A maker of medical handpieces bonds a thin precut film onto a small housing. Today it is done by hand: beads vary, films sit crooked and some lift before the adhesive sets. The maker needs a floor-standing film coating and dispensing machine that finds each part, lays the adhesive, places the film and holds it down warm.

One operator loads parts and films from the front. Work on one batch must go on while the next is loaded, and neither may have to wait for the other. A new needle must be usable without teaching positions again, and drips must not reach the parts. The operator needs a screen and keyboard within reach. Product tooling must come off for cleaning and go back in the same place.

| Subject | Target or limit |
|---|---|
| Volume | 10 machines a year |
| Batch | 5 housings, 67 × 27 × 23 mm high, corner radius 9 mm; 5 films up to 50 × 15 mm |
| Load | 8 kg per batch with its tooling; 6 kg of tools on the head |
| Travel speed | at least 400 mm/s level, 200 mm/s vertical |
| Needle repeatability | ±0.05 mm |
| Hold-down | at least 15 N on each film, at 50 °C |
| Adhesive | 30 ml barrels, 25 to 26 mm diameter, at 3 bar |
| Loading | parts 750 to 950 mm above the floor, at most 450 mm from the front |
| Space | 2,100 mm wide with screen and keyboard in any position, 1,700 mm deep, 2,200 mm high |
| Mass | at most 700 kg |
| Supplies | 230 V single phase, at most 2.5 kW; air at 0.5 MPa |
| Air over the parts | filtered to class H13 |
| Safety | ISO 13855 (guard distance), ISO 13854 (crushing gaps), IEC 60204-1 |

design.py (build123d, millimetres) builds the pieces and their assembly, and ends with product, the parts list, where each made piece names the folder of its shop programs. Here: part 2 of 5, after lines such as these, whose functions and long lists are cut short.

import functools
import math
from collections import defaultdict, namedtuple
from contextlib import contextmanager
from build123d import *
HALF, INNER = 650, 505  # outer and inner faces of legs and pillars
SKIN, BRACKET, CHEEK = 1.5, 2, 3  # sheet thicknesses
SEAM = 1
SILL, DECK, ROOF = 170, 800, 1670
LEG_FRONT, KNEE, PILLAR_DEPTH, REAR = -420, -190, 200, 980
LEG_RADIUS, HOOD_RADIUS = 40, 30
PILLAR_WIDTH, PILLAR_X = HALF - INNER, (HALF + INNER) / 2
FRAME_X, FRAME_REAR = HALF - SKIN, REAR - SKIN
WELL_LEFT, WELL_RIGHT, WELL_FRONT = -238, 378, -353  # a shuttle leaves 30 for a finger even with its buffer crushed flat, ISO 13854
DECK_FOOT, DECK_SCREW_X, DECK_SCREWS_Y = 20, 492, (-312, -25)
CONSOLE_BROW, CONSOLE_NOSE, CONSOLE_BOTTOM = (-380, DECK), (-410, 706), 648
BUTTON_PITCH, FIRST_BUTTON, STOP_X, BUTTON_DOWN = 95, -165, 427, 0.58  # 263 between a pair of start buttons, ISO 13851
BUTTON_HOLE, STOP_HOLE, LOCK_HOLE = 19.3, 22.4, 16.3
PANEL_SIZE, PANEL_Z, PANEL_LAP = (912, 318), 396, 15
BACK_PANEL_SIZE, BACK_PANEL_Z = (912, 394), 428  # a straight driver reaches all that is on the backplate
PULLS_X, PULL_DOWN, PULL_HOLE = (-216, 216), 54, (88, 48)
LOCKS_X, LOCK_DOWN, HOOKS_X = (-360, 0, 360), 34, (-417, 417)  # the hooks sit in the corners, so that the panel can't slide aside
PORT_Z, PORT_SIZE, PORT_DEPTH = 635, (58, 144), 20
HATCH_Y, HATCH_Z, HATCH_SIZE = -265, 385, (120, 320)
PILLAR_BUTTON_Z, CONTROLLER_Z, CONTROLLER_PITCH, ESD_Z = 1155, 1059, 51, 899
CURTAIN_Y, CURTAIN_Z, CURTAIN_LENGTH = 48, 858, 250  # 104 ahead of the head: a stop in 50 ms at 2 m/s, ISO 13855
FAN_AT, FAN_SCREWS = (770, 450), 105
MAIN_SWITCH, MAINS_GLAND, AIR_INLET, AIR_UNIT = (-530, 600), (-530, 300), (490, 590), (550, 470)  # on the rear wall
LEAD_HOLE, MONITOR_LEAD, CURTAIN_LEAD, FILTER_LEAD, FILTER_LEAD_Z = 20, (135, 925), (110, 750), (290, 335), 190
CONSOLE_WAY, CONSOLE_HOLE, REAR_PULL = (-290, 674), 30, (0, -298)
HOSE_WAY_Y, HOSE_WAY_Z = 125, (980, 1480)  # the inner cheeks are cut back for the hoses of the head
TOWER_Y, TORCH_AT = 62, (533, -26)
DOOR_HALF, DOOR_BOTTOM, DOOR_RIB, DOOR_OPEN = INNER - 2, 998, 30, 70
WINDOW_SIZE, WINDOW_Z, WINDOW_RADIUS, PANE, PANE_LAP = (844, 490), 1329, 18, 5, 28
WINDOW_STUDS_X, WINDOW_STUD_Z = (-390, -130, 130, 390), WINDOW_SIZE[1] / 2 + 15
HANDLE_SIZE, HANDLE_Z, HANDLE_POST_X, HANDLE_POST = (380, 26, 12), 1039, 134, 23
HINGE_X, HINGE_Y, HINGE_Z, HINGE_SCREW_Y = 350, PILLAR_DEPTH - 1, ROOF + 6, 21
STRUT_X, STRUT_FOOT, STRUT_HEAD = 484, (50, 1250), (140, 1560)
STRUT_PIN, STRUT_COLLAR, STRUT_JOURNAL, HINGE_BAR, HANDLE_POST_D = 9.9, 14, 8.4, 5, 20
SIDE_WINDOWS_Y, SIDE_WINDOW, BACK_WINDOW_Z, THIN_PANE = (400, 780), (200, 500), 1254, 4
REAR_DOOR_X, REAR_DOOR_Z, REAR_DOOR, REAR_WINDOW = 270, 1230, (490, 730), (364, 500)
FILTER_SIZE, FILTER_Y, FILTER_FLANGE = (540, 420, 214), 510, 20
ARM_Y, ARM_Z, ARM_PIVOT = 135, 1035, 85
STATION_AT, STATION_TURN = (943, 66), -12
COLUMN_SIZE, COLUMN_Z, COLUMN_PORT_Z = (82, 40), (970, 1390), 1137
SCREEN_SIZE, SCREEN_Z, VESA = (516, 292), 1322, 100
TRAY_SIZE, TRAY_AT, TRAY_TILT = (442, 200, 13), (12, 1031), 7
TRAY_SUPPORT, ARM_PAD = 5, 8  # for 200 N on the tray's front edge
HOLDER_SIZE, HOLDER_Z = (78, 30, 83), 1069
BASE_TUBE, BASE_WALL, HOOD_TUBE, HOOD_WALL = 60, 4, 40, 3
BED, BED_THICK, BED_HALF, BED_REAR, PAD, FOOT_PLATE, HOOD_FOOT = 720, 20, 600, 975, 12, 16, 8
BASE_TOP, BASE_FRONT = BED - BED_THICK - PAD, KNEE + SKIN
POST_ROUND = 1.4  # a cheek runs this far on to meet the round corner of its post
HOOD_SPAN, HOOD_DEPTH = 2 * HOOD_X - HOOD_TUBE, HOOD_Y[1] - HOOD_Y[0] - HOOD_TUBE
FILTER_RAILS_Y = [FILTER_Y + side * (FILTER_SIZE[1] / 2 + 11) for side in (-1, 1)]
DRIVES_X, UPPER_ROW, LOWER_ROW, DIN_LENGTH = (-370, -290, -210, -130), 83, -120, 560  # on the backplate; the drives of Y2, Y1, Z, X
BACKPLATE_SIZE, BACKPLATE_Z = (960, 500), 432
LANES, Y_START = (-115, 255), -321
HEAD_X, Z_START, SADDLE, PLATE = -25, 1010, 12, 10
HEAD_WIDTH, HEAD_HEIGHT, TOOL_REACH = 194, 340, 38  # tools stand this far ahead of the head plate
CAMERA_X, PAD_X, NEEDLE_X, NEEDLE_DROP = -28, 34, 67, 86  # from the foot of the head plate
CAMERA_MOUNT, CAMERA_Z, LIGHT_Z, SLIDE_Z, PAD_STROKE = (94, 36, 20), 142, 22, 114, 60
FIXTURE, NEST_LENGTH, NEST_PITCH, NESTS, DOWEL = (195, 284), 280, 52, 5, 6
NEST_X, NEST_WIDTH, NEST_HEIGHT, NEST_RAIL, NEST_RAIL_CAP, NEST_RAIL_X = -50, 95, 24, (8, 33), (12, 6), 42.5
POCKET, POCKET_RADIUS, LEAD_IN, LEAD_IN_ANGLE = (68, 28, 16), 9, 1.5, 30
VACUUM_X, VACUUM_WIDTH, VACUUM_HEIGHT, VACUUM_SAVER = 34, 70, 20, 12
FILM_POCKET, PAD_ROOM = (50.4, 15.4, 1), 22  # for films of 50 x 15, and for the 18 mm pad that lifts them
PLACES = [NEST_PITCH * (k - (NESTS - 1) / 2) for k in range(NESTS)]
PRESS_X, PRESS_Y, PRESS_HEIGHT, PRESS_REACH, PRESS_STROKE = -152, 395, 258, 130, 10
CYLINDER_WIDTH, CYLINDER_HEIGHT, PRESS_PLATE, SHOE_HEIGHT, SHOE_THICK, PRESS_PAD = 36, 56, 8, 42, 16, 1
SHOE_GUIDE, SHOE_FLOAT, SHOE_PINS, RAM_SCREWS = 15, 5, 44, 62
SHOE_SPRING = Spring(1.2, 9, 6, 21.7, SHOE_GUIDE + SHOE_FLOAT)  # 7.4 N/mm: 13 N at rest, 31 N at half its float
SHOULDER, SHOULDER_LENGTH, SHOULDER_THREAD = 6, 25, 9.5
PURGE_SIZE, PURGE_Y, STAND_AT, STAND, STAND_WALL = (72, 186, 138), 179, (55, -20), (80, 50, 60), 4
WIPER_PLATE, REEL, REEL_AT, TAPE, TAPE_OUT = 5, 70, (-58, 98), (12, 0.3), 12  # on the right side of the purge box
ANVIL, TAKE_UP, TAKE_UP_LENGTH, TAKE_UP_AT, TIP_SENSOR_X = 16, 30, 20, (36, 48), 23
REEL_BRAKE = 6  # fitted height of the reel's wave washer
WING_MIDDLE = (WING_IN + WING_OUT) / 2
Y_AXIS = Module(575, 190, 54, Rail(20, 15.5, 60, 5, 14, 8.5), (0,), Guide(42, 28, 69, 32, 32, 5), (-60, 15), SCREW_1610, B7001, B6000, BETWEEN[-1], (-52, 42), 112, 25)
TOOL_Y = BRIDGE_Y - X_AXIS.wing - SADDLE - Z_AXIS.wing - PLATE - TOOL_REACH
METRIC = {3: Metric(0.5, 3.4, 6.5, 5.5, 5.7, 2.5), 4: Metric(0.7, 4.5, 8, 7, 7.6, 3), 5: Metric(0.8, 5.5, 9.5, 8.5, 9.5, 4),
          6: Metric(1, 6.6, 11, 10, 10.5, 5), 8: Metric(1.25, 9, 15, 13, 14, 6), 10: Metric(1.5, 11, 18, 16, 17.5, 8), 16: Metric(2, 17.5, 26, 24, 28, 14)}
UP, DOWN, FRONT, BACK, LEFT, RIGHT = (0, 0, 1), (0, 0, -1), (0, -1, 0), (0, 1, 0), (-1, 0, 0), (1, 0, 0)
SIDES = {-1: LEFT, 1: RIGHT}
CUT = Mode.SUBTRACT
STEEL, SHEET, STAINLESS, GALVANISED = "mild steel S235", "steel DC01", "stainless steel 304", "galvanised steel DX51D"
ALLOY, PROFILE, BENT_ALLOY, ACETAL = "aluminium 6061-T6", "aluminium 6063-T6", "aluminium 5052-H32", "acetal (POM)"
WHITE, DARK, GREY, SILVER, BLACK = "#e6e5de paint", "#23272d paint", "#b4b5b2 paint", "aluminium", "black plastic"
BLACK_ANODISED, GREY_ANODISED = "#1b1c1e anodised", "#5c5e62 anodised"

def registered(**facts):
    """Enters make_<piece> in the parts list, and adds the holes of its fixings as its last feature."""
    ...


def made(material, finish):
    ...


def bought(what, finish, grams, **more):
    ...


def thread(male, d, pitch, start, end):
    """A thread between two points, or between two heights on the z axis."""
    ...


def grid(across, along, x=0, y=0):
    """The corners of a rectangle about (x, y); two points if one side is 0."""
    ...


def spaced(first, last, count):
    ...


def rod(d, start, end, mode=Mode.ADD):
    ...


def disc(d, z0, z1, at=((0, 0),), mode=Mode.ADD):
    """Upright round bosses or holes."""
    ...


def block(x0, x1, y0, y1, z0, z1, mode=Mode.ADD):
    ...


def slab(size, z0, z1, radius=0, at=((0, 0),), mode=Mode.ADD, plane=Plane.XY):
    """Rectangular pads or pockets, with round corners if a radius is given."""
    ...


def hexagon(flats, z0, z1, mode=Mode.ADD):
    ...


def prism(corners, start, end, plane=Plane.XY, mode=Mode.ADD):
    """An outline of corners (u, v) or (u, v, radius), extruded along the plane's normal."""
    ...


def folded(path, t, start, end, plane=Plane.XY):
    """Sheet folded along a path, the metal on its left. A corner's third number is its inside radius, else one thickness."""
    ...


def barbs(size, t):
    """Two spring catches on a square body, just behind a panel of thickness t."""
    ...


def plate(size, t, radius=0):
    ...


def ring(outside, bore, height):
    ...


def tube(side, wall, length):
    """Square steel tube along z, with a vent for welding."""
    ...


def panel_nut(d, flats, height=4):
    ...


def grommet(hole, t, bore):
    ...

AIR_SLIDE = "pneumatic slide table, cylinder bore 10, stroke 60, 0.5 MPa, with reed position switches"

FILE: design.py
@bought(AIR_SLIDE, "stainless steel", 70)
def make_pad_slide_table():
    with BuildPart() as p:
        block(-9, 9, -58, 40, 20.5, 30)
        prism([(-3.05, 20), (3.05, 20), (5.08, 24.05), (-5.08, 24.05)], -40, 50.5, Plane.XZ, CUT)
        block(-9, 9, -58, -50.5, 4, 30)
        rod(4, (0, -52, 11), (0, PAD_STROKE - 30, 11))
        rod(10, (0, PAD_STROKE - 30, 11), (0, PAD_STROKE - 24, 11))
        disc(3, 26, 30, [(0, y) for y in (8, 20, 32)], CUT)
    return p.part


PAD_HOLDER = 94  # at full stroke the pad stands 8 under the needle's tip


@made(ALLOY, SILVER)
def make_pad_holder():
    with BuildPart() as p:
        block(-8, 8, -PAD_HOLDER, 20, 0, 16)
        rod(3, (0, -PAD_HOLDER, 8), (0, 26 - PAD_HOLDER, 8), CUT)  # vacuum passage
    return p.part


@bought("sprung vacuum film pad, flat silicone face 18 mm, M5", "#d8d8d0 plastic", 18, threads=[thread(True, 5, 0.8, 0, -6)])
def make_film_pad():
    with BuildPart() as p:
        disc(5, -6, 28)
        hexagon(10, 0, 16)
        disc(18, 28, 34)
        disc(2, -6, 34, mode=CUT)
        disc(10, 33.7, 34, mode=CUT)  # it pulls with 4 N, against the 0.1 N of the vacuum block
    return p.part


@bought("vacuum ejector M5 for mounting on a pad, nozzle 0.5, for 4 mm tube", "#e4e4e0 plastic", 14, threads=[thread(True, 5, 0.8, 0, -4)])
def make_pad_ejector():
    with BuildPart() as p:
        disc(5, -4, 0)
        hexagon(10, 0, 5)
        disc(9.6, 5, 18)
        rod(9, (-16, 0, 12), (20, 0, 12))
        rod(4, (6, 0, 12), (20, 0, 12), CUT)
        rod(2, (-16, 0, 12), (6, 0, 12), CUT)  # exhaust
        disc(2.5, -4, 14, mode=CUT)
    return p.part


VALVE, VALVE_TOP, VALVE_BOTTOM = 26, 28, -35
BARREL, COLLAR_BORE, COLLAR_Y, COLLAR_HALF, MOUNT_WEB = 25.4, 26.5, (73, 113), 18, 23  # the collar takes 30 ml barrels of 25 to 26
SHOT_VALVE = (36, 40, 16)


@made(ALLOY, BLACK_ANODISED)
def make_valve_mount():
    with BuildPart() as p:
        block(-COLLAR_HALF, COLLAR_HALF, 0, COLLAR_Y[1], 0, MOUNT_WEB)
        block(-COLLAR_HALF, COLLAR_HALF, 0, VALVE_TOP, 0, TOOL_REACH - VALVE / 2)
        block(-COLLAR_HALF, COLLAR_HALF, *COLLAR_Y, 0, TOOL_REACH + COLLAR_HALF)
        rod(COLLAR_BORE, *[(0, y, TOOL_REACH) for y in COLLAR_Y], CUT)
    return p.part


@bought("fast solenoid valve 3/2, 24 V 2 W, 3 ms, with push-in ports for 4 mm tube", BLACK, 50)
def make_shot_valve():
    """Fires the dispensing valve through 70 mm of tube."""
    return plate(SHOT_VALVE, SHOT_VALVE[2], 2)


@bought("pneumatic needle dispensing valve, 0.4 to 0.7 MPa, G1/8 inlet", "stainless steel", 190,
        threads=[thread(False, 9.7, 0.907, VALVE_TOP, VALVE_TOP - 9), thread(False, 6, 1, VALVE_BOTTOM, VALVE_BOTTOM + 8)])
def make_dispensing_valve():
    with BuildPart() as p:
        slab((VALVE, VALVE), VALVE_BOTTOM, VALVE_TOP, 2)
        disc(9.7, VALVE_TOP - 9, VALVE_TOP, mode=CUT)
        disc(6, VALVE_BOTTOM, VALVE_BOTTOM + 8, mode=CUT)
        disc(2, VALVE_BOTTOM, VALVE_TOP, mode=CUT)
    return p.part


@bought("syringe barrel 30 ml with air cap and G1/8 adapter", "#e8e8e4 plastic", 50, material="PP", threads=[thread(True, 9.7, 0.907, 0, -7)])
def make_syringe():
    with BuildPart() as p:
        disc(BARREL, 4, 116)
        chamfer(p.edges().sort_by(Axis.Z)[0], 6)
        disc(12, 0, 4)
        disc(9.7, -7, 0)
        slab((34, 26), 116, 124, 8)
        disc(22.5, 12, 114, mode=CUT)
        disc(2.5, -7, 124, mode=CUT)
    return p.part


@bought("dispensing needle 18 G with screw hub", "stainless steel", 2, threads=[thread(True, 6, 1, 0, -6)])
def make_needle():
    with BuildPart() as p:
        disc(6, -6, 0)
        disc(8, 0, 12)
        disc(1.3, 12, NEEDLE_DROP + VALVE_BOTTOM)
        disc(0.85, -6, NEEDLE_DROP, mode=CUT)
    return p.part


def vacuum_fitting(ports):
    with BuildPart() as p:
        disc(5, -4, 0)
        hexagon(10, 0, 5)
        disc(9.6, 5, 18)
        for side in ports:
            rod(9, (0, 0, 12), (side * 15, 0, 12))
        for side in ports:
            rod(4, (0, 0, 12), (side * 15, 0, 12), CUT)
        disc(2.5, -4, 12, mode=CUT)
    return p.part


@bought("push-in swivel tee M5 for 4 mm tube", "#e4e4e0 plastic", 7, threads=[thread(True, 5, 0.8, 0, -4)])
def make_vacuum_tee():
    return vacuum_fitting((-1, 1))


@bought("push-in swivel elbow M5 for 4 mm tube", "#e4e4e0 plastic", 5, threads=[thread(True, 5, 0.8, 0, -4)])
def make_vacuum_elbow():
    return vacuum_fitting((1,))


@bought("vacuum saving valve M5, male and female, bleed 0.3", "nickel", 6,
        threads=[thread(True, 5, 0.8, 0, -4), thread(False, 5, 0.8, VACUUM_SAVER, VACUUM_SAVER - 6)])
def make_vacuum_saver():
    """Shuts when its film is gone, but for 0.7 l/min: with four places open the fifth keeps 50 kPa."""
    with BuildPart() as p:
        disc(5, -4, 0)
        hexagon(8, 0, VACUUM_SAVER)
        disc(5, VACUUM_SAVER - 6, VACUUM_SAVER, mode=CUT)
        disc(2, -4, VACUUM_SAVER, mode=CUT)
    return p.part


@bought("push-in swivel air fitting M5 for 4 mm tube, with one-way meter-out throttle", "#e4e4e0 plastic", 7, threads=[thread(True, 5, 0.8, 0, -4)])
def make_air_fitting():
    """One in each port of a cylinder sets the speed of the stroke that it vents."""
    with BuildPart() as p:
        disc(5, -4, 0)
        hexagon(10, 0, 5)
        disc(9, 5, 15)
        disc(11, 15, 18)
        rod(5, (0, 0, 9), (0, 12, 9))  # setting needle
        disc(2.5, -4, 18, mode=CUT)
    return p.part


# ======================================================================== Fixtures
@made(ALLOY, SILVER)
def make_fixture_plate():
    return plate(FIXTURE, PLATE, 2)


def key_holes(x, height):
    """Room for two of the fixture's screws to back out, and a way for their key: the fixture comes off whole, and keeps its screws."""
    disc(METRIC[6].counterbore, 0, 14, grid(0, 2 * Y_AXIS.wing_screws, x), CUT)
    disc(6.5, 14, height, grid(0, 2 * Y_AXIS.wing_screws, x), CUT)


@made(ALLOY, BLACK_ANODISED)
def make_nest_row():
    pockets = [(0, y) for y in PLACES]
    with BuildPart() as p:
        slab((NEST_WIDTH, NEST_LENGTH), 0, NEST_HEIGHT)
        slab(POCKET, NEST_HEIGHT - POCKET[2], NEST_HEIGHT, POCKET_RADIUS, pockets, CUT)
        top = p.faces().sort_by(Axis.Z)[-1]
        chamfer([edge for rim in top.inner_wires() for edge in rim.edges()], LEAD_IN, angle=90 - LEAD_IN_ANGLE, reference=top)
        key_holes(-WING_MIDDLE - NEST_X, NEST_HEIGHT)
    return p.part


@made(ALLOY, SILVER)
def make_nest_rail():
    t, height = NEST_RAIL
    with BuildPart() as p:
        slab((t, NEST_LENGTH), 0, height)
        slab((NEST_RAIL_CAP[0], NEST_LENGTH), height - NEST_RAIL_CAP[1], height)
        slab((32, 19), -t / 2, t / 2, 4, [(y, 15.5) for y in PLACES], CUT, Plane.YZ)
    return p.part


@made(ACETAL, "#d6c6a2 plastic")
def make_vacuum_block():
    """Holds five precut films by vacuum, which stays on while the stronger pad lifts one. Acetal stands for PEEK"""
    with BuildPart() as p:
        slab((VACUUM_WIDTH, NEST_LENGTH), 0, VACUUM_HEIGHT)
        for y in PLACES:
            floor = VACUUM_HEIGHT - FILM_POCKET[2]
            slab(FILM_POCKET, floor, VACUUM_HEIGHT, at=[(0, y)], mode=CUT)
            disc(PAD_ROOM, floor, VACUUM_HEIGHT, [(0, y)], CUT)
            disc(3, floor, VACUUM_HEIGHT, grid(*FILM_POCKET[:2], y=y), CUT)  # room for the film's corners
            rod(4.2, (-10, y, VACUUM_HEIGHT / 2), (VACUUM_WIDTH / 2, y, VACUUM_HEIGHT / 2), CUT)
            disc(1.2, VACUUM_HEIGHT / 2, VACUUM_HEIGHT, grid(14, 0, y=y), CUT)
        key_holes(WING_MIDDLE - VACUUM_X, VACUUM_HEIGHT)
    return p.part


# ======================================================================== Press stations and purge station
@made(ALLOY, SILVER)
def make_press_upright():
    with BuildPart() as p:
        slab((NEST_LENGTH, PRESS_HEIGHT), -PLATE / 2, PLATE / 2, at=[(0, PRESS_HEIGHT / 2)])
    return p.part


@made(ALLOY, SILVER)
def make_press_top():
    return plate((PRESS_REACH, NEST_LENGTH), PLATE, 2)


@made(ALLOY, SILVER)
def make_press_gusset():
    with BuildPart() as p:
        prism([(0, 0), (0, -54), (8, -54), (94, -28), (94, 0)], -PLATE / 2, PLATE / 2)
    return p.part


GUIDED_CYLINDER = "compact guided pneumatic cylinder, bore 20, stroke 10, 0.5 MPa, with reed position switches"
PRESS_PORTS = (-10, -36)  # in its right side


@bought(GUIDED_CYLINDER, "#3a3b3d paint", 300)
def make_press_cylinder():
    with BuildPart() as p:
        slab((CYLINDER_WIDTH, 84), -43, 0, 2)
        disc(20.1, -20 - PRESS_STROKE, -14, mode=CUT)
        disc(8.06, -43, -16, [(0, 0), *grid(0, 40)], CUT)
    return p.part


@bought(GUIDED_CYLINDER, "stainless steel", 115)
def make_press_ram():
    with BuildPart() as p:
        slab((26, 80), -CYLINDER_HEIGHT, 10 - CYLINDER_HEIGHT, 2)
        disc(8, 10 - CYLINDER_HEIGHT, -18, [(0, 0), *grid(0, 40)])
        disc(20, -20, -14)
    return p.part


@made(ALLOY, SILVER)
def make_press_plate():
    with BuildPart() as p:
        slab((114, NEST_LENGTH - 10), -PRESS_PLATE, 0, 2, [(-25, 0)])
    return p.part


@made("phenolic laminate", "#1e1c1b plastic")
def make_shoe_guide():
    """Guides the shoes' pins and springs, with play for a shoe to lie flat on its part, and keeps their heat from the plate."""
    with BuildPart() as p:
        slab((64, NEST_LENGTH - 30), -SHOE_GUIDE, 0, 2)
        disc(SHOULDER + 0.2, -SHOE_GUIDE, 0, [spot for y in PLACES for spot in grid(SHOE_PINS, 0, y=y)], CUT)
        disc(SHOE_SPRING.outer + 1, -SHOE_GUIDE, 0, [(0, y) for y in PLACES] + grid(0, RAM_SCREWS), CUT)
    return p.part


@made("spring steel", "steel")
def make_shoe_spring():
    return ring(SHOE_SPRING.outer, SHOE_SPRING.outer - 2 * SHOE_SPRING.wire, SHOE_SPRING.fitted)


@made(ALLOY, SILVER)
def make_press_shoe():
    """Hangs on two shoulder screws under a spring of its own. Its nose reaches down between the nest rails."""
    half = [(45, 0), (45, -8), (28, -8, 4), (28, -SHOE_HEIGHT)]
    with BuildPart() as p:
        prism([(-c[0], *c[1:]) for c in half] + half[::-1], -SHOE_THICK / 2, SHOE_THICK / 2)
    return p.part


@made("silicone", "#303030 rubber")
def make_press_pad():
    return plate((54, 15), PRESS_PAD, 2)


@made(ALLOY, SILVER)
def make_sensor_holder():
    with BuildPart() as p:
        block(0, 30, -9, 9, -8, 8)
    return p.part


@bought("self-adhesive silicone heater mat 24 V 10 W, with thermocouple and 70 C cut-out", "#8a3a26 rubber", 4)
def make_press_heater():
    """One on each shoe, which loses 7 W at 50 C and gets there in eight minutes."""
    return plate((50, 25), 1.5, 3)


@bought("terminal strip 24 V 6 A, twelve ways, with cover", BLACK, 45, material="PA6")
def make_heater_terminals():
    return plate((14, NEST_LENGTH - 30), 12, 2)


@bought("photoelectric distance sensor M8 x 1, 24 V, 10 to 40 mm", "nickel", 22, threads=[thread(True, 8, 1, 20, -40)])
def make_part_sensor():
    """Looks up at the press plate, which sinks about 1 mm further on its springs for each part that is missing."""
    with BuildPart() as p:
        disc(8, -40, 20)
        disc(6.5, -66, -40)
    return p.part


PURGE_HOLE, TIP_HOLE, PURGE_LEAD_Z = 26, 8, 24
ANVIL_AT = (TOOL_Y - PURGE_Y, REEL_AT[1] + (REEL - ANVIL) / 2)  # on the needle's line, level with the top of the reel


@made(STAINLESS, "stainless steel")
def make_purge_box():
    a, b, h, w = PURGE_SIZE[1] / 2, PURGE_SIZE[1] / 2 + 18, PURGE_SIZE[2], PURGE_SIZE[0] / 2
    with BuildPart() as p:
        folded([(b, SKIN), (a, SKIN), (a, h), (-a, h), (-a, SKIN), (-b, SKIN)], SKIN, -w, w, Plane.YZ)
        disc(PURGE_HOLE, h - SKIN, h, [(0, TOOL_Y - PURGE_Y)], CUT)
        disc(TIP_HOLE, h - SKIN, h, [(TIP_SENSOR_X, TOOL_Y - PURGE_Y)], CUT)
        rod(LEAD_HOLE, (0, a - SKIN, PURGE_LEAD_Z), (0, a, PURGE_LEAD_Z), CUT)
    return p.part


def box_end(length, height, t, gap=3):
    """Closes the end of a folded hat section."""
    a, h = length / 2 - SKIN, height - SKIN
    with BuildPart() as p:
        prism([(-a, gap), (a, gap), (a, h, SKIN), (-a, h, SKIN)], -t, 0)
    return p.part


@made(STAINLESS, "stainless steel")
def make_purge_box_side():
    return box_end(*PURGE_SIZE[1:], CHEEK)


@made(STAINLESS, "stainless steel")
def make_wiper_plate():
    return box_end(*PURGE_SIZE[1:], WIPER_PLATE)


@bought("disposable purge cup 25 x 55 with lifting tab", BLACK, 4, material="PP")
def make_purge_cup():
    with BuildPart() as p:
        disc(PURGE_HOLE + 5, 0, 1)
        disc(PURGE_HOLE - 0.6, -55, 0)
        disc(PURGE_HOLE - 2.6, -54, 1, mode=CUT)
        prism([(13, 0), (20, 0), (27, 14), (26, 14.5), (19, 1), (13, 1)], -7, 7, Plane.YZ)
    return p.part


@bought("needle tip sensor 24 V 1 W, two crossed light beams in an 8 mm eye", BLACK, 25)
def make_tip_sensor():
    """Finds the tip of a new needle, under the lid of the purge box."""
    with BuildPart() as p:
        slab((PURGE_SIZE[0] - 2 * (WIPER_PLATE + TIP_SENSOR_X), 44), -14, 0, 1)
        disc(TIP_HOLE, -14, 0, mode=CUT)
    return p.part


REEL_HUB = SHOULDER_LENGTH - REEL_BRAKE  # a wave washer in the gap brakes the reel, and keeps the tape taut


@bought("reel of needle wiping tape, 70 x 14, on its hub", "#f0f0ea plastic", 35)
def make_wiping_reel():
    with BuildPart() as p:
        disc(REEL, TAPE_OUT - 7, TAPE_OUT + 7)
        disc(20, 0, REEL_HUB)
        disc(SHOULDER + 0.1, 0, REEL_HUB, mode=CUT)
    return p.part


@bought("lint-free wiping tape 12 x 0.3, run off its reel", "#f0f0ea plastic", 0.3, material="fabric", flexible=True)
def make_wiping_tape():
    """From its last turn on the reel over the anvil, to its first turn on the take-up drum."""
    anvil, drum, skin = Vector(ANVIL_AT), Vector(TAKE_UP_AT), TAPE[1] / 2
    run = drum - anvil
    leaves = math.degrees(math.atan2(run.Y, run.X) + math.acos((ANVIL - TAKE_UP) / 2 / run.length))
    with BuildPart() as p:
        with BuildSketch(Plane.XY.offset(TAPE_OUT)):
            with BuildLine():
                over = CenterArc(anvil, ANVIL / 2 + skin, 90, leaves - 90)
                wound = CenterArc(drum, TAKE_UP / 2 + skin, leaves, -270)
                Line(CenterArc(REEL_AT, REEL / 2 + skin, 90, 270) @ 0, over @ 0)
                Line(over @ 1, wound @ 0)
            trace(line_width=TAPE[1])
        extrude(amount=TAPE[0] / 2, both=True)
    return p.part


@bought("silicone buffer 16 x 22, M5 stud", "#d8d8d0 rubber", 7, material="silicone", threads=[thread(True, 5, 0.8, 0, -WIPER_PLATE)])
def make_wiping_anvil():
    with BuildPart() as p:
        disc(ANVIL, 0, 22)
        disc(5, -WIPER_PLATE, 0)
    return p.part


@made(ALLOY, SILVER)
def make_take_up_drum():
    return ring(TAKE_UP, 6, TAKE_UP_LENGTH)


TAPE_MOTOR = "DC gear motor 37 mm, 24 V 2 W, 30 rpm, 0.3 N m"


@bought(TAPE_MOTOR, "zinc steel", 130)
def make_tape_motor():
    with BuildPart() as p:
        disc(37, -38, 0)
        disc(12, 0, 4)
        disc(6.02, -14, 4, mode=CUT)
        disc(10.1, -12.05, -7.95, mode=CUT)
    return p.part


@bought(TAPE_MOTOR, "steel", 10)
def make_tape_motor_shaft():
    with BuildPart() as p:
        disc(5.96, -13, 23)
        disc(10, -12, -8)
        block(2.5, 4, -3, 3, 9, 23, CUT)  # flat for the set screw
    return p.part


@made(PROFILE, SILVER)
def make_calibration_stand():
    """A rest for the cup of a test shot, outside the head's reach; the needle itself is found by the tip sensor."""
    with BuildPart() as p:
        slab(STAND, 0, STAND[2])
        slab((STAND[0] - 2 * STAND_WALL, STAND[1] - 2 * STAND_WALL), 0, STAND[2], mode=CUT)
    return p.part


@made(ALLOY, SILVER)
def make_calibration_plate():
    return plate((STAND[0] + 6, STAND[2] + 4), 6, 2)


# ======================================================================== Legs, console and deck
def leg_wrap(port):
    """Front and top of a leg in one rolled sheet. The origin is where they would meet."""
    with BuildPart() as p:
        folded([(-LEG_FRONT, 0), (0, 0, LEG_RADIUS - SKIN), (0, SILL - DECK)], SKIN, -PILLAR_WIDTH / 2, PILLAR_WIDTH / 2, Plane.YZ)
        if port:
            slab(PORT_SIZE, -SKIN, 0, 1, [(0, PORT_Z - DECK)], CUT, Plane.XZ)
    return p.part


@made(SHEET, WHITE)
def make_left_leg():
    return leg_wrap(False)


@made(SHEET, WHITE)
def make_right_leg():
    return leg_wrap(True)


LEG_EDGE = [(-LEG_FRONT, -SKIN), (SKIN, -SKIN, LEG_RADIUS - SKIN), (SKIN, SILL - DECK)]


@made(SHEET, WHITE)
def make_leg_outer_cheek():
    with BuildPart() as p:
        prism(LEG_EDGE + [(-LEG_FRONT, SILL - DECK)], -SKIN / 2, SKIN / 2)
    return p.part


@made(SHEET, WHITE)
def make_leg_inner_cheek():
    knee, over_bed = KNEE - LEG_FRONT, BED + 2 - DECK
    with BuildPart() as p:
        prism(LEG_EDGE + [(knee, SILL - DECK), (knee, over_bed, 3), (-LEG_FRONT, over_bed)], -CHEEK / 2, CHEEK / 2)
        slab((HATCH_SIZE[0] - 40, HATCH_SIZE[1] - 40), -CHEEK, CHEEK, 6, [(HATCH_Y - LEG_FRONT, HATCH_Z - DECK)], CUT)
        disc(CONSOLE_HOLE, -CHEEK, CHEEK, [(CONSOLE_WAY[0] - LEG_FRONT, CONSOLE_WAY[1] - DECK)], CUT)
    return p.part


@made(SHEET, WHITE)
def make_leg_hatch():
    return plate(HATCH_SIZE, SKIN, 3)


@made(SHEET, WHITE)
def make_port_recess():
    a, b = PORT_SIZE[0] / 2 + BRACKET + 1, PORT_SIZE[1] / 2 + BRACKET + 1
    with BuildPart() as p:
        pan((2 * a, 2 * b, PORT_DEPTH), BRACKET)
        slab((36, 104), 0, BRACKET, 2, mode=CUT)
    return p.part


def pan(size, t):
    """A shallow tray with four folded rims and open, relieved corners."""
    a, b, h, relief = size[0] / 2, size[1] / 2, size[2], 2.5 * t
    folded([(-b, h), (-b, 0), (b, 0), (b, h)], t, relief - a, a - relief, Plane.YZ)
    folded([(-a, h), (-a, 0), (a, 0), (a, h)], t, relief - b, b - relief, Plane.XZ)


@bought("service port panel: RJ45 and three USB sockets, 5 V", "#26282b plastic", 90)
def make_service_ports():
    with BuildPart() as p:
        slab((PORT_SIZE[0] - 3, PORT_SIZE[1] - 3), 0, 3, 2)
        slab((34, 100), -24, 0, 2)
        slab((28, 26), 3, 6, 2, [(0, 40)])
        slab((15, 13), -8, 6, at=[(0, 40)], mode=CUT)
        slab((13, 6), -8, 3, at=[(0, y) for y in (10, -18, -44)], mode=CUT)
    return p.part


SLOPE = Vector(0, *CONSOLE_NOSE) - Vector(0, *CONSOLE_BROW)
CONSOLE_FACE = Plane(SLOPE * BUTTON_DOWN, RIGHT, SLOPE.cross(Vector(RIGHT)))  # from the console's brow
BUTTONS_X = [lane + FIRST_BUTTON + k * BUTTON_PITCH for lane in LANES for k in range(4)]
CONSOLE_PATH = [(y - CONSOLE_BROW[0], z - DECK) for y, z in
                ((WELL_FRONT, DECK - 14), (WELL_FRONT, DECK), CONSOLE_BROW, CONSOLE_NOSE, (CONSOLE_NOSE[0], CONSOLE_BOTTOM), (KNEE - SEAM, CONSOLE_BOTTOM))]


@made(SHEET, WHITE)
def make_console():
    with BuildPart() as p:
        folded(CONSOLE_PATH, SKIN, SEAM - INNER, INNER - SEAM, Plane.YZ)
        with Locations(CONSOLE_FACE):
            disc(BUTTON_HOLE, -2 * SKIN, SKIN, [(x, 0) for x in BUTTONS_X], CUT)
            disc(STOP_HOLE, -2 * SKIN, SKIN, [(STOP_X, 0)], CUT)
    return p.part


@made(SHEET, WHITE)
def make_console_end():
    back, bottom = CONSOLE_PATH[-1]
    with BuildPart() as p:
        with BuildSketch() as outline:
            Polygon(*CONSOLE_PATH[1:], (back, bottom + 52), (CONSOLE_PATH[0][0], bottom + 52), align=None)
            offset(amount=-SKIN, kind=Kind.INTERSECTION)
            fillet(outline.vertices(), 3)
            with Locations((CONSOLE_WAY[0] - CONSOLE_BROW[0], CONSOLE_WAY[1] - DECK)):
                Circle(CONSOLE_HOLE / 2, mode=CUT)
        extrude(amount=CHEEK / 2, both=True)
    return p.part


@bought("stainless push button 19 mm, NO and NC contact, 24 V 2 A", "stainless steel", 22, threads=[thread(True, 19, 1, 0, -14)])
def make_push_button():
    with BuildPart() as p:
        disc(22, 0, 2.5)
        chamfer(p.edges().sort_by(Axis.Z)[-1], 1.5)
        disc(16, 1.5, 2.5, mode=CUT)
        disc(14, 1.5, 3)
        disc(19, -14, 0)
        disc(17, -32, -14)
    return p.part


@bought("panel nut M19 x 1", "nickel", 4, threads=[thread(False, 19, 1, 0, 4)])
def make_button_nut():
    return panel_nut(19, 22)


@bought("guard ring for a 19 mm button", "#55575a plastic", 5)
def make_button_guard():
    with BuildPart() as p:
        disc(34, 0, 6)
        slab((12, 46), 0, 5, 2)
        disc(28, 1, 6, mode=CUT)
        disc(BUTTON_HOLE, 0, 1, mode=CUT)
    return p.part


@bought("emergency stop button 22 mm, twist release, two NC contacts 24 V 6 A", "#c0181c plastic", 55, threads=[thread(True, 22, 1, 0, -14)])
def make_emergency_stop():
    with BuildPart() as p:
        disc(32, 16, 29)
        fillet(p.edges().sort_by(Axis.Z)[-1], 5)
        disc(27, 0, 16)
        disc(22, -14, 0)
        disc(20, -38, -14)
    return p.part


@bought("emergency stop collar 48 mm", "#e8941c plastic", 9)
def make_stop_collar():
    with BuildPart() as p:
        disc(48, 0, 12)
        disc(42, 2, 12, mode=CUT)
        disc(STOP_HOLE, 0, 2, mode=CUT)
    return p.part


def deck(width):
    """Runs from the wall of the well toward +x; its foot stands on the bed."""
    drop, half = BED - DECK + SKIN, -(WELL_FRONT + SEAM) / 2
    with BuildPart() as p:
        folded([(width, 0), (0, 0), (0, drop), (-DECK_FOOT, drop)], SKIN, -half, half, Plane.XZ)
    return p.part


@made(SHEET, WHITE)
def make_left_deck():
    return deck(INNER - SEAM + WELL_LEFT)


@made(SHEET, WHITE)
def make_right_deck():
    return deck(INNER - SEAM - WELL_RIGHT)


@made(SHEET, WHITE)
def make_deck_ledge():
    return plate((26, -WELL_FRONT - 8), CHEEK)


def panel_opening(size):
    return size[0] - 2 * PANEL_LAP, size[1] - 2 * PANEL_LAP


@made(SHEET, WHITE)
def make_knee_wall():
    with BuildPart() as p:
        block(-INNER - 20, INNER + 20, SILL - PANEL_Z, BASE_TOP - 12 - PANEL_Z, -SKIN, 0)
        slab(panel_opening(PANEL_SIZE), -SKIN, 0, 3, mode=CUT)
    return p.part


@made(SHEET, WHITE)
def make_rear_wall():
    with BuildPart() as p:
        block(-HALF, HALF, SILL - BACK_PANEL_Z, DECK - SEAM - BACK_PANEL_Z, -SKIN, 0)
        slab(panel_opening(BACK_PANEL_SIZE), -SKIN, 0, 3, mode=CUT)
        for d, (x, z) in ((STOP_HOLE, MAIN_SWITCH), (STOP_HOLE, MAINS_GLAND), (LOCK_HOLE, AIR_INLET)):
            disc(d, -SKIN, 0, [(x, z - BACK_PANEL_Z)], CUT)
    return p.part


def locked_panel(size):
    with BuildPart() as p:
        slab(size, -SKIN, 0, 3)
        slab((PULL_HOLE[0] + 0.4, PULL_HOLE[1] + 0.4), -SKIN, 0, at=[(x, size[1] / 2 - PULL_DOWN) for x in PULLS_X], mode=CUT)
        disc(LOCK_HOLE, -SKIN, 0, [(x, size[1] / 2 - LOCK_DOWN) for x in LOCKS_X], CUT)
    return p.part


@made(SHEET, DARK)
def make_cabinet_panel():
    return locked_panel(PANEL_SIZE)


@made(SHEET, DARK)
def make_back_panel():
    return locked_panel(BACK_PANEL_SIZE)


@made(STEEL, DARK)
def make_panel_hook():
    """Sits over the lower edge of the opening, 4 mm deeper than a locked panel can be lifted."""
    with BuildPart() as p:
        block(-20, 20, -13, 16, -6, 0)
        block(-20, 20, -13, 0, -2 * SKIN, 0, CUT)
    return p.part


@bought("snap-in flush pull 100 x 60", "#8e8f8c plastic", 35, material="ABS")
def make_flush_pull():
    with BuildPart() as p:
        slab((100, 60), 0, 2.5, 3)
        slab(PULL_HOLE, -20, 0)
        slab((68, 26), -17, 2.5, 6, [(0, -3)], CUT)
        barbs(PULL_HOLE, SKIN)
    return p.part


@bought("quarter-turn cam lock M16", "chrome", 35, threads=[thread(True, 16, 1, 0, -12)])
def make_cam_lock():
    with BuildPart() as p:
        disc(22, 0, 4)
        chamfer(p.edges().sort_by(Axis.Z)[-1], 1.5)
        disc(13, 1, 4, mode=CUT)
        slab((3, 9), 1, 4)
        disc(16, -14, 0)
        slab((6, 6), -15.8, -14)  # drives the tongue
    return p.part


@bought("panel nut M16 x 1", "zinc steel", 4, threads=[thread(False, 16, 1, 0, 4)])
def make_cam_lock_nut():
    return panel_nut(16, 20)


@bought("cranked tongue for a cam lock", "zinc steel", 12)
def make_lock_tongue():
    with BuildPart() as p:
        folded([(-8, -16), (16, -16, 1), (16, -2 * SKIN - 2, 1), (32, -2 * SKIN - 2)], 2, -8, 8, Plane.YZ)
        slab((6.1, 6.1), -16, -14, mode=CUT)
    return p.part


@made(SHEET, WHITE)
def make_base_side():
    with BuildPart() as p:
        block(SEAM, FRAME_REAR, 0, DECK - SEAM - SILL, -SKIN / 2, SKIN / 2)
        for rise in range(-49, 50, 7):  # too narrow for a finger
            slab((2 * round(math.sqrt(58 ** 2 - rise ** 2)), 4), -SKIN, SKIN, 1.5, [(FAN_AT[0], FAN_AT[1] - SILL + rise)], CUT)
    return p.part


@bought("cabinet fan 120 x 38, 24 V 5 W", BLACK, 260)
def make_cabinet_fan():
    with BuildPart() as p:
        slab((120, 120), -38, 0, 6)
        disc(114, -38, 0, mode=CUT)
        disc(46, -34, -4)
        with Locations((0, 0, -19)), PolarLocations(39, 5):
            Box(38, 30, 1.5, rotation=(35, 0, 0))
    return p.part


# ======================================================================== Hood
@made(STEEL, WHITE)
def make_hood_post():
    return tube(HOOD_TUBE, HOOD_WALL, ROOF - SKIN - BASE_TOP - HOOD_FOOT)


@made(STEEL, WHITE)
def make_hood_foot():
    with BuildPart() as p:
        slab((HOOD_TUBE, 100), 0, HOOD_FOOT, 2, [(0, 30)])
    return p.part


@made(STEEL, WHITE)
def make_hood_waist_rail():
    return tube(HOOD_TUBE, HOOD_WALL, HOOD_DEPTH)


@made(STEEL, WHITE)
def make_hood_top_rail():
    return tube(HOOD_TUBE, HOOD_WALL, HOOD_DEPTH)


@made(STEEL, WHITE)
def make_hood_front_rail():
    return tube(HOOD_TUBE, HOOD_WALL, HOOD_SPAN)


@made(STEEL, WHITE)
def make_hood_filter_rail():
    return tube(HOOD_TUBE, HOOD_WALL, HOOD_SPAN)


@made(STEEL, WHITE)
def make_hood_seat_rail():
    return tube(HOOD_TUBE, HOOD_WALL, FILTER_RAILS_Y[1] - FILTER_RAILS_Y[0] - HOOD_TUBE)


@made(STEEL, WHITE)
def make_hood_rear_rail():
    return tube(HOOD_TUBE, HOOD_WALL, HOOD_SPAN)


def pillar_wrap():
    folded([(PILLAR_DEPTH, 0), (0, 0, HOOD_RADIUS - SKIN), (0, DECK + 0.5 - ROOF)], SKIN, -PILLAR_WIDTH / 2, PILLAR_WIDTH / 2, Plane.YZ)


@made(SHEET, WHITE)
def make_left_pillar():
    with BuildPart() as p:
        pillar_wrap()
        slab((56, 106), -SKIN, 0, 2, [(0, CONTROLLER_Z - ROOF)], CUT, Plane.XZ)
        with Locations(Plane.XZ):
            disc(BUTTON_HOLE, -SKIN, 0, [(0, PILLAR_BUTTON_Z - ROOF), (0, ESD_Z - ROOF)], CUT)
    return p.part


@made(SHEET, WHITE)
def make_right_pillar():
    with BuildPart() as p:
        pillar_wrap()
        disc(STOP_HOLE, -SKIN, 0, [(0, TOWER_Y)], CUT)
    return p.part


def pillar_cheek(bottom, lead, depth=PILLAR_DEPTH + POST_ROUND, notch=()):
    with BuildPart() as p:
        prism([(depth, -SKIN), (SKIN, -SKIN, HOOD_RADIUS - SKIN), (SKIN, bottom - ROOF), (depth, bottom - ROOF), *notch], -CHEEK / 2, CHEEK / 2)
        if lead:
            disc(LEAD_HOLE, -CHEEK, CHEEK, [(lead[0], lead[1] - ROOF)], CUT)
    return p.part


@made(SHEET, WHITE)
def make_pillar_inner_cheek():
    low, high = (z - ROOF for z in HOSE_WAY_Z)
    return pillar_cheek(BED + 2, CURTAIN_LEAD, PILLAR_DEPTH, [(PILLAR_DEPTH, low, 10), (HOSE_WAY_Y, low, 20), (HOSE_WAY_Y, high, 20), (PILLAR_DEPTH, high, 10)])


@made(SHEET, WHITE)
def make_pillar_left_cheek():
    return pillar_cheek(DECK + 0.5, None)


@made(SHEET, WHITE)
def make_pillar_right_cheek():
    return pillar_cheek(DECK + 0.5, MONITOR_LEAD)


@bought("cable grommet 30 x 6", "black rubber", 5, material="rubber")
def make_console_grommet():
    return grommet(CONSOLE_HOLE, 2 * CHEEK, 22)


@bought("cable grommet 20 x 3", "black rubber", 2, material="rubber")
def make_lead_grommet():
    return grommet(LEAD_HOLE, CHEEK, 14)


@bought("membrane cable grommet 20 x 1.5", "black rubber", 2, material="rubber")
def make_roof_grommet():
    return grommet(LEAD_HOLE, SKIN, 6)

@made(SHEET, WHITE)
def make_hood_side():
    with BuildPart() as p:
        block(PILLAR_DEPTH + POST_ROUND + SEAM, FRAME_REAR, 0, ROOF - SKIN - DECK, -SKIN / 2, SKIN / 2)
        slab(SIDE_WINDOW, -SKIN, SKIN, WINDOW_RADIUS, [(y, BACK_WINDOW_Z - DECK) for y in SIDE_WINDOWS_Y], CUT)
    return p.part


@made("PC", "clear")
def make_side_window():
    return plate((SIDE_WINDOW[0] + 50, SIDE_WINDOW[1] + 50), THIN_PANE, 8)


@made(SHEET, WHITE)
def make_hood_rear():
    with BuildPart() as p:
        block(-HALF, HALF, 0, ROOF - SKIN - DECK, -SKIN, 0)
        slab((REAR_DOOR[0] - 44, REAR_DOOR[1] - 44), -SKIN, 0, 4, grid(2 * REAR_DOOR_X, 0, y=REAR_DOOR_Z - DECK), CUT)
    return p.part


@made(SHEET, WHITE)
def make_rear_panel():
    with BuildPart() as p:
        slab(REAR_DOOR, 0, SKIN, 4)
        slab(REAR_WINDOW, 0, SKIN, WINDOW_RADIUS, [(0, BACK_WINDOW_Z - REAR_DOOR_Z)], CUT)
        slab((PULL_HOLE[0] + 0.4, PULL_HOLE[1] + 0.4), 0, SKIN, at=[REAR_PULL], mode=CUT)
    return p.part


@made("PC", "clear")
def make_rear_window():
    return plate((REAR_WINDOW[0] + 50, REAR_WINDOW[1] + 50), THIN_PANE, 8)


@made(SHEET, WHITE)
def make_roof():
    with BuildPart() as p:
        block(-HALF, HALF, PILLAR_DEPTH + 0.5 - FILTER_Y, REAR - FILTER_Y, -SKIN, 0)
        slab((440, 340), -SKIN, 0, 6, mode=CUT)
        disc(LEAD_HOLE, -SKIN, 0, [(FILTER_LEAD[0], FILTER_LEAD[1] - FILTER_Y)], CUT)
    return p.part


@made(STAINLESS, "#77797a paint")
def make_filter_box():
    w, a, h = FILTER_SIZE[0] / 2, FILTER_SIZE[1] / 2, FILTER_SIZE[2]
    with BuildPart() as p:
        folded([(a + FILTER_FLANGE, SKIN), (a, SKIN), (a, h), (-a, h), (-a, SKIN), (-a - FILTER_FLANGE, SKIN)], SKIN, -w, w, Plane.YZ)
        disc(170, h - SKIN, h, mode=CUT)  # air inlet
    return p.part


@made(STAINLESS, "#77797a paint")
def make_filter_box_blind_end():
    return box_end(*FILTER_SIZE[1:], SKIN, SEAM)  # the bead of sealant under it is left out


@made(STAINLESS, "#77797a paint")
def make_filter_box_end():
    blank = make_filter_box_blind_end()
    with BuildPart() as p:
        add(blank)
        disc(LEAD_HOLE, -SKIN, 0, [(FILTER_LEAD[1] - FILTER_Y, FILTER_LEAD_Z)], CUT)
    return p.part


@bought("centrifugal fan 230 V 60 W with thermal cut-out, in its cage", BLACK, 1700)
def make_filter_fan():
    with BuildPart() as p:
        slab((230, 230), -8, 0, 10)
        disc(200, -85, -8)
        disc(160, -78, 0, mode=CUT)
        with Locations((0, 0, -45)), PolarLocations(90, 8):
            Box(40, 48, 56, mode=CUT)
        disc(80, -78, -25)
    return p.part


@bought("HEPA filter H13, 470 x 370 x 70, flanged, with its gasket in a groove", "#d9d9d4 plastic", 1900)
def make_hepa_filter():
    with BuildPart() as p:
        slab((510, 370), 0, 3)
        slab((470, 370), 3, 70)
        slab((430, 330), 0, 6, mode=CUT)
    return p.part


@bought("pre-filter G4, 400 x 290 x 16, framed", "#e2e2dc plastic", 300)
def make_pre_filter():
    with BuildPart() as p:
        slab((430, 290), 0, 3, 3)
        slab((400, 290), 3, 20, 3)
        slab((180, 125), 16, 20, 3, grid(190, 135), CUT)
        slab((370, 260), 0, 5, 3, mode=CUT)
    return p.part


@bought("bridge handle 120 mm, M6", BLACK, 45)
def make_filter_handle():
    with BuildPart() as p:
        prism([(-68, 0), (-52, 0), (-52, 22, 6), (52, 22, 6), (52, 0), (68, 0), (68, 35, 16), (-68, 35, 16)], -10, 10, Plane.XZ)
    return p.part


@bought("three-colour LED signal tower 24 V 3 W with buzzer", "#e9eaea plastic", 260, threads=[thread(True, 22, 1, 0, -14)])
def make_signal_tower():
    with BuildPart() as p:
        disc(22, -14, 0)
        disc(47, 0, 62)
        disc(38, 62, 230)
        for z in (64, 120, 176):
            disc(41, z, z + 54)
    return p.part


@bought("LED work lamp 24 V 10 W, 600 long", "#f4f4f0 plastic", 280)
def make_work_lamp():
    with BuildPart() as p:
        slab((640, 24), 0, 3, 3)
        slab((600, 24), 3, 18, 3)
    return p.part


@made(STAINLESS, "stainless steel")
def make_controller_plate():
    with BuildPart() as p:
        slab((87, 126), 0, BRACKET, 2)
        slab((18, 136), 0, BRACKET, 5, grid(69, 0))
        slab((45.4, 45.4), 0, BRACKET, at=grid(0, CONTROLLER_PITCH), mode=CUT)  # 1/16 DIN cut-outs
    return p.part


@bought("temperature controller 48 x 48, 24 V 3 W, output 3 A, with panel clips", "#1d1e20 plastic", 120, material="ABS")
def make_temperature_controller():
    with BuildPart() as p:
        slab((48, 48), 0, 5, 2)
        slab((40, 28), 4.5, 5, at=[(0, 6)], mode=CUT)
        slab((6, 5), 5, 5.8, at=[(x, -16) for x in spaced(-16, 16, 5)])
        slab((45, 45), -60, 0)
        barbs((45, 45), BRACKET)
    return p.part


ESD_MONITOR = "wrist strap and earth monitor with display, 24 V 2 W"


@bought(ESD_MONITOR, "#2f6fb8 plastic", 220)
def make_esd_monitor():
    with BuildPart() as p:
        slab((104, 112), 0, 16, 6)
        fillet(p.edges().group_by(Axis.Z)[-1], 2)
        slab((16, 134), 0, 3, 5, grid(84, 0))
        slab((76, 58), 14, 16, 4, [(0, 19)], CUT)
        slab((14, 13), 16, 18, 3, [(28, -31)])
        disc(5, 8, 16, grid(14, 0, -30, -34), CUT)
    return p.part


@bought(ESD_MONITOR, "#20242c plastic", 30)
def make_esd_display():
    return plate((76, 58), 2.5, 4)


@bought("safety light curtain bar, type 4, resolution 14, 8 ms, 24 V 3 W, 250 long", "#e6b80f paint", 320)
def make_light_curtain():
    with BuildPart() as p:
        slab((30, 33), -CURTAIN_LENGTH, 0, 4, [(0, 19.5)], plane=Plane.XZ)
        block(-12, 12, -40, CURTAIN_LENGTH + 18, 0, 3)
        block(-7, 7, 25, CURTAIN_LENGTH - 10, 35, 36, CUT)  # the lowest beam passes 6 mm over the nest rails
        rod(9, (0, -22, 25), (0, 0, 25))
    return p.part


@made(ACETAL, BLACK)
def make_door_stop():
    return plate((18, 36), 12, 2)


@bought("inductive safety door switch 24 V, two channels", "#c8281e plastic", 60)
def make_door_switch():
    return plate((24, 50), 13, 2)


@bought("UV curing torch with cell and wrist strap", "#17181a paint", 210)
def make_curing_torch():
    with BuildPart() as p:
        with BuildSketch(Plane.XZ):
            Polygon((0, 0), (20, 0), (21, 2), (21, 42), (15, 56), (15, 138), (16, 140), (16, 162), (13, 166), (0, 166), align=None)
        revolve(axis=Axis.Z)
    return p.part


# ======================================================================== Door
@made(SHEET, WHITE)
def make_door_skin():
    bottom = DOOR_BOTTOM - ROOF
    with BuildPart() as p:
        folded([(HINGE_Y - 3, 0), (0, 0, HOOD_RADIUS - SKIN), (0, bottom), (DOOR_RIB - 5, bottom)], SKIN, -DOOR_HALF, DOOR_HALF, Plane.YZ)
        slab(WINDOW_SIZE, -SKIN, 0, WINDOW_RADIUS, [(0, WINDOW_Z - ROOF)], CUT, Plane.XZ)
    return p.part


@made(SHEET, WHITE)
def make_door_rib():
    back, bottom, (y, z) = HINGE_Y - 8, DOOR_BOTTOM - ROOF + SKIN, STRUT_HEAD
    with BuildPart() as p:
        prism([(back, -SKIN), (SKIN, -SKIN, HOOD_RADIUS - SKIN), (SKIN, bottom, 2), (DOOR_RIB, bottom), (DOOR_RIB, z - ROOF - 60, 10),
               (y + 14, z - ROOF - 14, 10), (back, -DOOR_RIB, 5)], -CHEEK / 2, CHEEK / 2)
    return p.part


@made(STEEL, WHITE)
def make_door_hinge_bar():
    return plate((2 * DOOR_HALF - 30, 26), HINGE_BAR, 2)


@made("PC", "clear")
def make_door_window():
    with BuildPart() as p:
        slab((WINDOW_SIZE[0] + 2 * PANE_LAP, WINDOW_SIZE[1] + 2 * PANE_LAP), 0, PANE, 10)
        disc(12, 0, PANE, [(x, side * WINDOW_STUD_Z) for x in WINDOW_STUDS_X for side in SIDES], CUT)  # room to grow
    return p.part


@made(SHEET, WHITE)
def make_window_strip():
    with BuildPart() as p:
        slab((WINDOW_SIZE[0], 22), 0, BRACKET, 3)
        disc(5, 0, BRACKET, [(x, 0) for x in WINDOW_STUDS_X], CUT)
    return p.part


@bought("weld stud M4 x 15", "mild steel S235", 1.8, material=STEEL, threads=[thread(True, 4, 0.7, 1, 15)])
def make_weld_stud():
    with BuildPart() as p:
        disc(8, 0, 1)
        disc(4, 1, 15)
    return p.part


@made(ALLOY, SILVER)
def make_handle_bar():
    return plate(HANDLE_SIZE, HANDLE_SIZE[2])


@made(ALLOY, SILVER)
def make_handle_post():
    with BuildPart() as p:
        disc(HANDLE_POST_D, 0, HANDLE_POST)
    return p.part


HINGE = "butt hinge 60 x 60, stainless"


@bought(HINGE, "stainless steel", 70)
def make_hinge_roof_leaf():
    with BuildPart() as p:
        block(-30, 30, 7, 30, -6, -3)
        for x in (-30, 15):
            rod(11, (x, 0, 0), (x + 15, 0, 0))
            block(x, x + 15, 2, 8, -6, -3)
        rod(5, (-15, 0, 0), (15, 0, 0))
    return p.part


@bought(HINGE, "stainless steel", 60)
def make_hinge_door_leaf():
    with BuildPart() as p:
        block(-30, 30, -30, -7, -6, -3)
        rod(11, (-14.9, 0, 0), (14.9, 0, 0))
        block(-14.9, 14.9, -8, -2, -6, -3)
        rod(5.08, (-15, 0, 0), (15, 0, 0), CUT)
    return p.part


def strut_length(angle):
    pivot = Vector(0, HINGE_Y, HINGE_Z)
    return (pivot + (Vector(0, *STRUT_HEAD) - pivot).rotate(Axis.X, -angle) - Vector(0, *STRUT_FOOT)).length


# Open, the 12 kg door asks 136 N of each spring. Shut, it would take 390 N to lift it, so it stays at both ends.
# The rods point down, so that the oil cushions the end of the opening.
GAS_SPRING, STRUT_SHUT = "gas spring 190 N, stroke 120, damped, with eyes", strut_length(0)
STRUT_STROKE = strut_length(DOOR_OPEN) - STRUT_SHUT


def strut_eye(z):
    rod(18, (-4, 0, z), (4, 0, z))
    rod(10.1, (-4, 0, z), (4, 0, z), CUT)


@bought(GAS_SPRING, "#1c1c1e paint", 130)
def make_gas_spring():
    with BuildPart() as p:
        disc(18, 16, STRUT_STROKE + 50)
        disc(7, 6, 16)
        disc(15.1, 22, STRUT_STROKE + 36, mode=CUT)
        disc(8.06, 30, STRUT_STROKE + 50, mode=CUT)
        strut_eye(0)
    return p.part


@bought(GAS_SPRING, "chrome", 110)
def make_gas_spring_rod():
    with BuildPart() as p:
        disc(15, 28, 36)
        disc(8, 36, STRUT_SHUT - 14)
        disc(7, STRUT_SHUT - 14, STRUT_SHUT - 6)
        strut_eye(STRUT_SHUT)
    return p.part


def strut_pin(collar):
    """A stepped pin, welded on."""
    with BuildPart() as p:
        disc(STRUT_COLLAR, 0, collar)
        disc(STRUT_PIN, collar, collar + STRUT_JOURNAL)
    return p.part


FOOT_COLLAR, HEAD_COLLAR = (wall - STRUT_X - STRUT_JOURNAL / 2 for wall in (INNER, DOOR_HALF - CHEEK))


@made(STEEL, WHITE)
def make_strut_foot_pin():
    return strut_pin(FOOT_COLLAR)


@made(STEEL, WHITE)
def make_strut_head_pin():
    return strut_pin(HEAD_COLLAR)


@registered(bought="ISO7089 M6")
def make_strut_washer():
    return ring(12, 6.4, 1.6)


# ======================================================================== Monitor station
MONITOR_ARM = "monitor swing arm with torque hinge, 15 kg"
STATION = Pos(*STATION_AT) * Rot(0, 0, STATION_TURN)


@bought(MONITOR_ARM, "#d5d6d4 paint", 620)
def make_arm_bracket():
    with BuildPart() as p:
        block(-ARM_PIVOT, 8 - ARM_PIVOT, -45, 45, -51, 51)
        block(-ARM_PIVOT, -30, -20, 20, -51, 51)
        for z in (-31.9, 19.9):
            prism([(-32, -18), (18, -18, 17), (18, 18, 17), (-32, 18)], z, z + 12)
        disc(20, -20, 20)
        disc(12, -44, 44)
    return p.part


@bought(MONITOR_ARM, "#d5d6d4 paint", 1100)
def make_monitor_arm():
    reach = 223
    with BuildPart() as p:
        for z in (-44, 32):
            slab((reach + 36, 30), z, z + 12, 14, [(reach / 2, 0)])
        slab((12, 24), -32, 32, 2, [(65, 0), (155, 0)])
        disc(26, -32, 32, [(reach, 0)])
        with Locations(Pos(-HALF - ARM_PIVOT, -ARM_Y) * STATION):
            block(BRACKET - COLUMN_SIZE[0] / 2, COLUMN_SIZE[0] / 2 - BRACKET, 10, 34, -31, 31)
            block(-10, 10, 34, 66, -25, 25)
        disc(12.06, -44, 44, mode=CUT)
    return p.part


@made(SHEET, WHITE)
def make_monitor_column():
    a, depth = COLUMN_SIZE[0] / 2, COLUMN_SIZE[1]
    with BuildPart() as p:
        folded([(-a, depth), (-a, 0), (a, 0), (a, depth)], BRACKET, 0, COLUMN_Z[1] - COLUMN_Z[0])
        with Locations(Plane.XZ):
            disc(56, -BRACKET, 0, [(0, COLUMN_PORT_Z - COLUMN_Z[0])], CUT)
    return p.part


@bought("membrane grommet 56 x 2", "black rubber", 12, material="rubber")
def make_column_grommet():
    return grommet(56, BRACKET, 6)


@made(STEEL, WHITE)
def make_arm_pad():
    return plate((130, 170), ARM_PAD, 5)


@made(STEEL, WHITE)
def make_tray_bracket():
    run, tilt = 160, math.radians(TRAY_TILT)
    with BuildPart() as p:
        folded([(0, -50), (0, 0), (-run * math.cos(tilt), -run * math.sin(tilt))], TRAY_SUPPORT, -36, 36, Plane.YZ)
    return p.part


@made(SHEET, WHITE)
def make_vesa_plate():  # VESA 100 face
    return plate((VESA + 20, VESA + 20), CHEEK, 6)


@made(SHEET, WHITE)
def make_keyboard_tray():
    with BuildPart() as p:
        pan(TRAY_SIZE, BRACKET)
    return p.part


@made(SHEET, WHITE)
def make_scanner_holder():
    width, depth, height = HOLDER_SIZE
    with BuildPart() as p:
        folded([(4, height), (4, 0), (4 + depth, 0), (4 + depth, 18)], SKIN, 0, width, Plane.YZ)
        slab((35, 94), -10, 0, 17, [(width / 2 + 4, height)], CUT, Plane.XZ)
    return p.part


@bought("LCD monitor 23 inch, 230 V 25 W, VESA 100", "#111214 plastic", 2900)
def make_monitor():
    with BuildPart() as p:
        with BuildSketch():
            RectangleRounded(260, 170, 20)
        with BuildSketch(Plane.XY.offset(32)):
            RectangleRounded(420, 240, 20)
        loft()
        slab(SCREEN_SIZE, 32, 46, 3)
        slab((SCREEN_SIZE[0] - 8, SCREEN_SIZE[1] - 18), 45, 46, at=[(0, 5)], mode=CUT)
    return p.part


@bought("wireless compact keyboard", "#1b1c1e plastic", 420)
def make_keyboard():
    with BuildPart() as p:
        slab((310, 140), 0, 13, 5)
        slab((15, 15), 13, 18, at=[(x, y) for x in spaced(-140, 140, 15) for y in spaced(-30, 50, 5)])
        slab((15, 15), 13, 18, at=[(x, -50) for x in (-140, -120, -100, -80, 60, 80, 100, 120, 140)])
        slab((115, 15), 13, 18, at=[(-10, -50)])
    return p.part


@bought("wireless mouse", "#121214 plastic", 85)
def make_mouse():
    with BuildPart() as p:
        for z, a, b, shift in ((0, 29, 50, 0), (12, 32, 54, 0), (26, 27, 44, -4), (35, 17, 27, -9), (38, 6, 10, -11)):
            with BuildSketch(Plane.XY.offset(z)), Locations((0, shift)):
                Ellipse(a, b)
        loft()
    return p.part


# ======================================================================== Electrical cabinet
RAIL_HEIGHT = 7.5
RAIL_DEVICES = {"Breaker": (36, 82, 70), "Mains filter": (50, 90, 70), "Contactor": (45, 80, 90), "Power supply": (60, 124, 112),
                "Safety relay": (90, 100, 112), "Terminals": (110, 56, 44)}


@made(GALVANISED, "zinc steel")
def make_backplate():
    return plate(BACKPLATE_SIZE, BRACKET, 4)


@bought("DIN rail 35 x 7.5, 560 long", "zinc steel", 180)
def make_din_rail():
    half = [(13.5, 0), (13.5, RAIL_HEIGHT - 1), (17.5, RAIL_HEIGHT - 1), (17.5, RAIL_HEIGHT), (12.5, RAIL_HEIGHT), (12.5, 1)]
    with BuildPart() as p:
        prism(half + [(-y, z) for y, z in reversed(half)], -DIN_LENGTH / 2, DIN_LENGTH / 2, Plane.YZ)
    return p.part


def rail_device(width, height, depth):
    """A case with terminal shoulders, and two spring catches for the 35 mm rail."""
    with BuildPart() as p:
        slab((width, height), 0, 0.7 * depth)
        slab((width, 0.6 * height), 0.7 * depth, depth)
        for side in SIDES:
            prism([(side * y, z) for y, z in ((17.6, 0), (17.6, -1.05), (17, -1.05), (18, -4), (19, -4), (19, 0))], -width / 2, width / 2, Plane.YZ)
            block(-width, width, side * 19, side * 20.5, 0, 14, CUT)
            block(-width, width, side * 16.6, side * 17.6, 0, 14, CUT)
    return p.part


@bought("circuit breaker 2 pole C16, 230 V 16 A", "#e8e8e4 plastic", 220, material="PA6")
def make_breaker():
    return rail_device(*RAIL_DEVICES["Breaker"])


@bought("mains filter 230 V 16 A, rail mount", "#b9bcc0 plastic", 420, material="PA6")
def make_mains_filter():
    return rail_device(*RAIL_DEVICES["Mains filter"])


@bought("contactor 230 V 18 A, coil 24 V, with mirror contacts", "#3d4044 plastic", 380, material="PA6")
def make_contactor():
    return rail_device(*RAIL_DEVICES["Contactor"])


@bought("power supply 230 V to 24 V 10 A 240 W, fused", "#5b88a8 plastic", 1000, material="PA6")
def make_power_supply():
    return rail_device(*RAIL_DEVICES["Power supply"])


@bought("configurable safety relay 24 V, 20 inputs, six two-channel outputs of 2 A, two-hand function, 8 ms", "#e8c412 plastic", 450, material="PA6")
def make_safety_relay():
    return rail_device(*RAIL_DEVICES["Safety relay"])


@bought("terminal block set 24 A: L, N, PE, 24 V and 0 V, with a fuse in each outlet", "#8f9296 plastic", 260, material="PA6")
def make_terminals():
    return rail_device(*RAIL_DEVICES["Terminals"])


def flanged_case(size, ears):
    """A case on a base that stands out at both ends for the screws."""
    with BuildPart() as p:
        slab((size[0], size[1] + 2 * ears), 0, 3, 2)
        slab(size, 3, size[2], 2)
        slab((0.4 * size[0], 0.2 * size[1]), size[2], size[2] + 8, at=[(0, k * 0.3 * size[1]) for k in (-1, 0, 1)])  # sockets
    return p.part


CASES = {"Servo drive": (45, 150, 140), "Motion terminal": (110, 130, 30), "Valve manifold": (90, 110, 55), "Lane valves": (60, 70, 140), "Air distributor": (40, 90, 25),
         "Computer": (300, 240, 130), "Dispense controller": (200, 170, 70), "Light controller": (90, 130, 60)}
EAR = 16


@bought("AC servo drive 230 V 400 W, 2.8 A, 9 A peak, with two-channel safe torque off and dynamic brake", "#303236 plastic", 900)
def make_servo_drive():
    return flanged_case(CASES["Servo drive"], EAR)


@bought("terminal unit of a four-axis motion card, 48 inputs and 16 outputs, 24 V 5 W", "#2f6b45 plastic", 400)
def make_motion_terminal():
    return flanged_case(CASES["Motion terminal"], EAR)


@bought("solenoid valve manifold 24 V 2 W, two stations", "#c9cbcd plastic", 450)
def make_valve_manifold():
    return flanged_case(CASES["Valve manifold"], EAR)


@bought("solenoid valve manifold 24 V 3 W, four stations, with two vacuum ejectors", "#2a2b2d plastic", 650)
def make_lane_valves():
    """Stands on the bed, behind the purge box."""
    return flanged_case(CASES["Lane valves"], EAR)


@bought("bulkhead push-in fitting M16 for 8 mm tube", "nickel", 26, threads=[thread(True, 16, 1, 0, -18)])
def make_air_inlet():
    with BuildPart() as p:
        hexagon(19, 0, 5)
        disc(16, -18, 12)
        disc(8, -18, 12, mode=CUT)
    return p.part


AIR_AXIS = 42  # from the wall
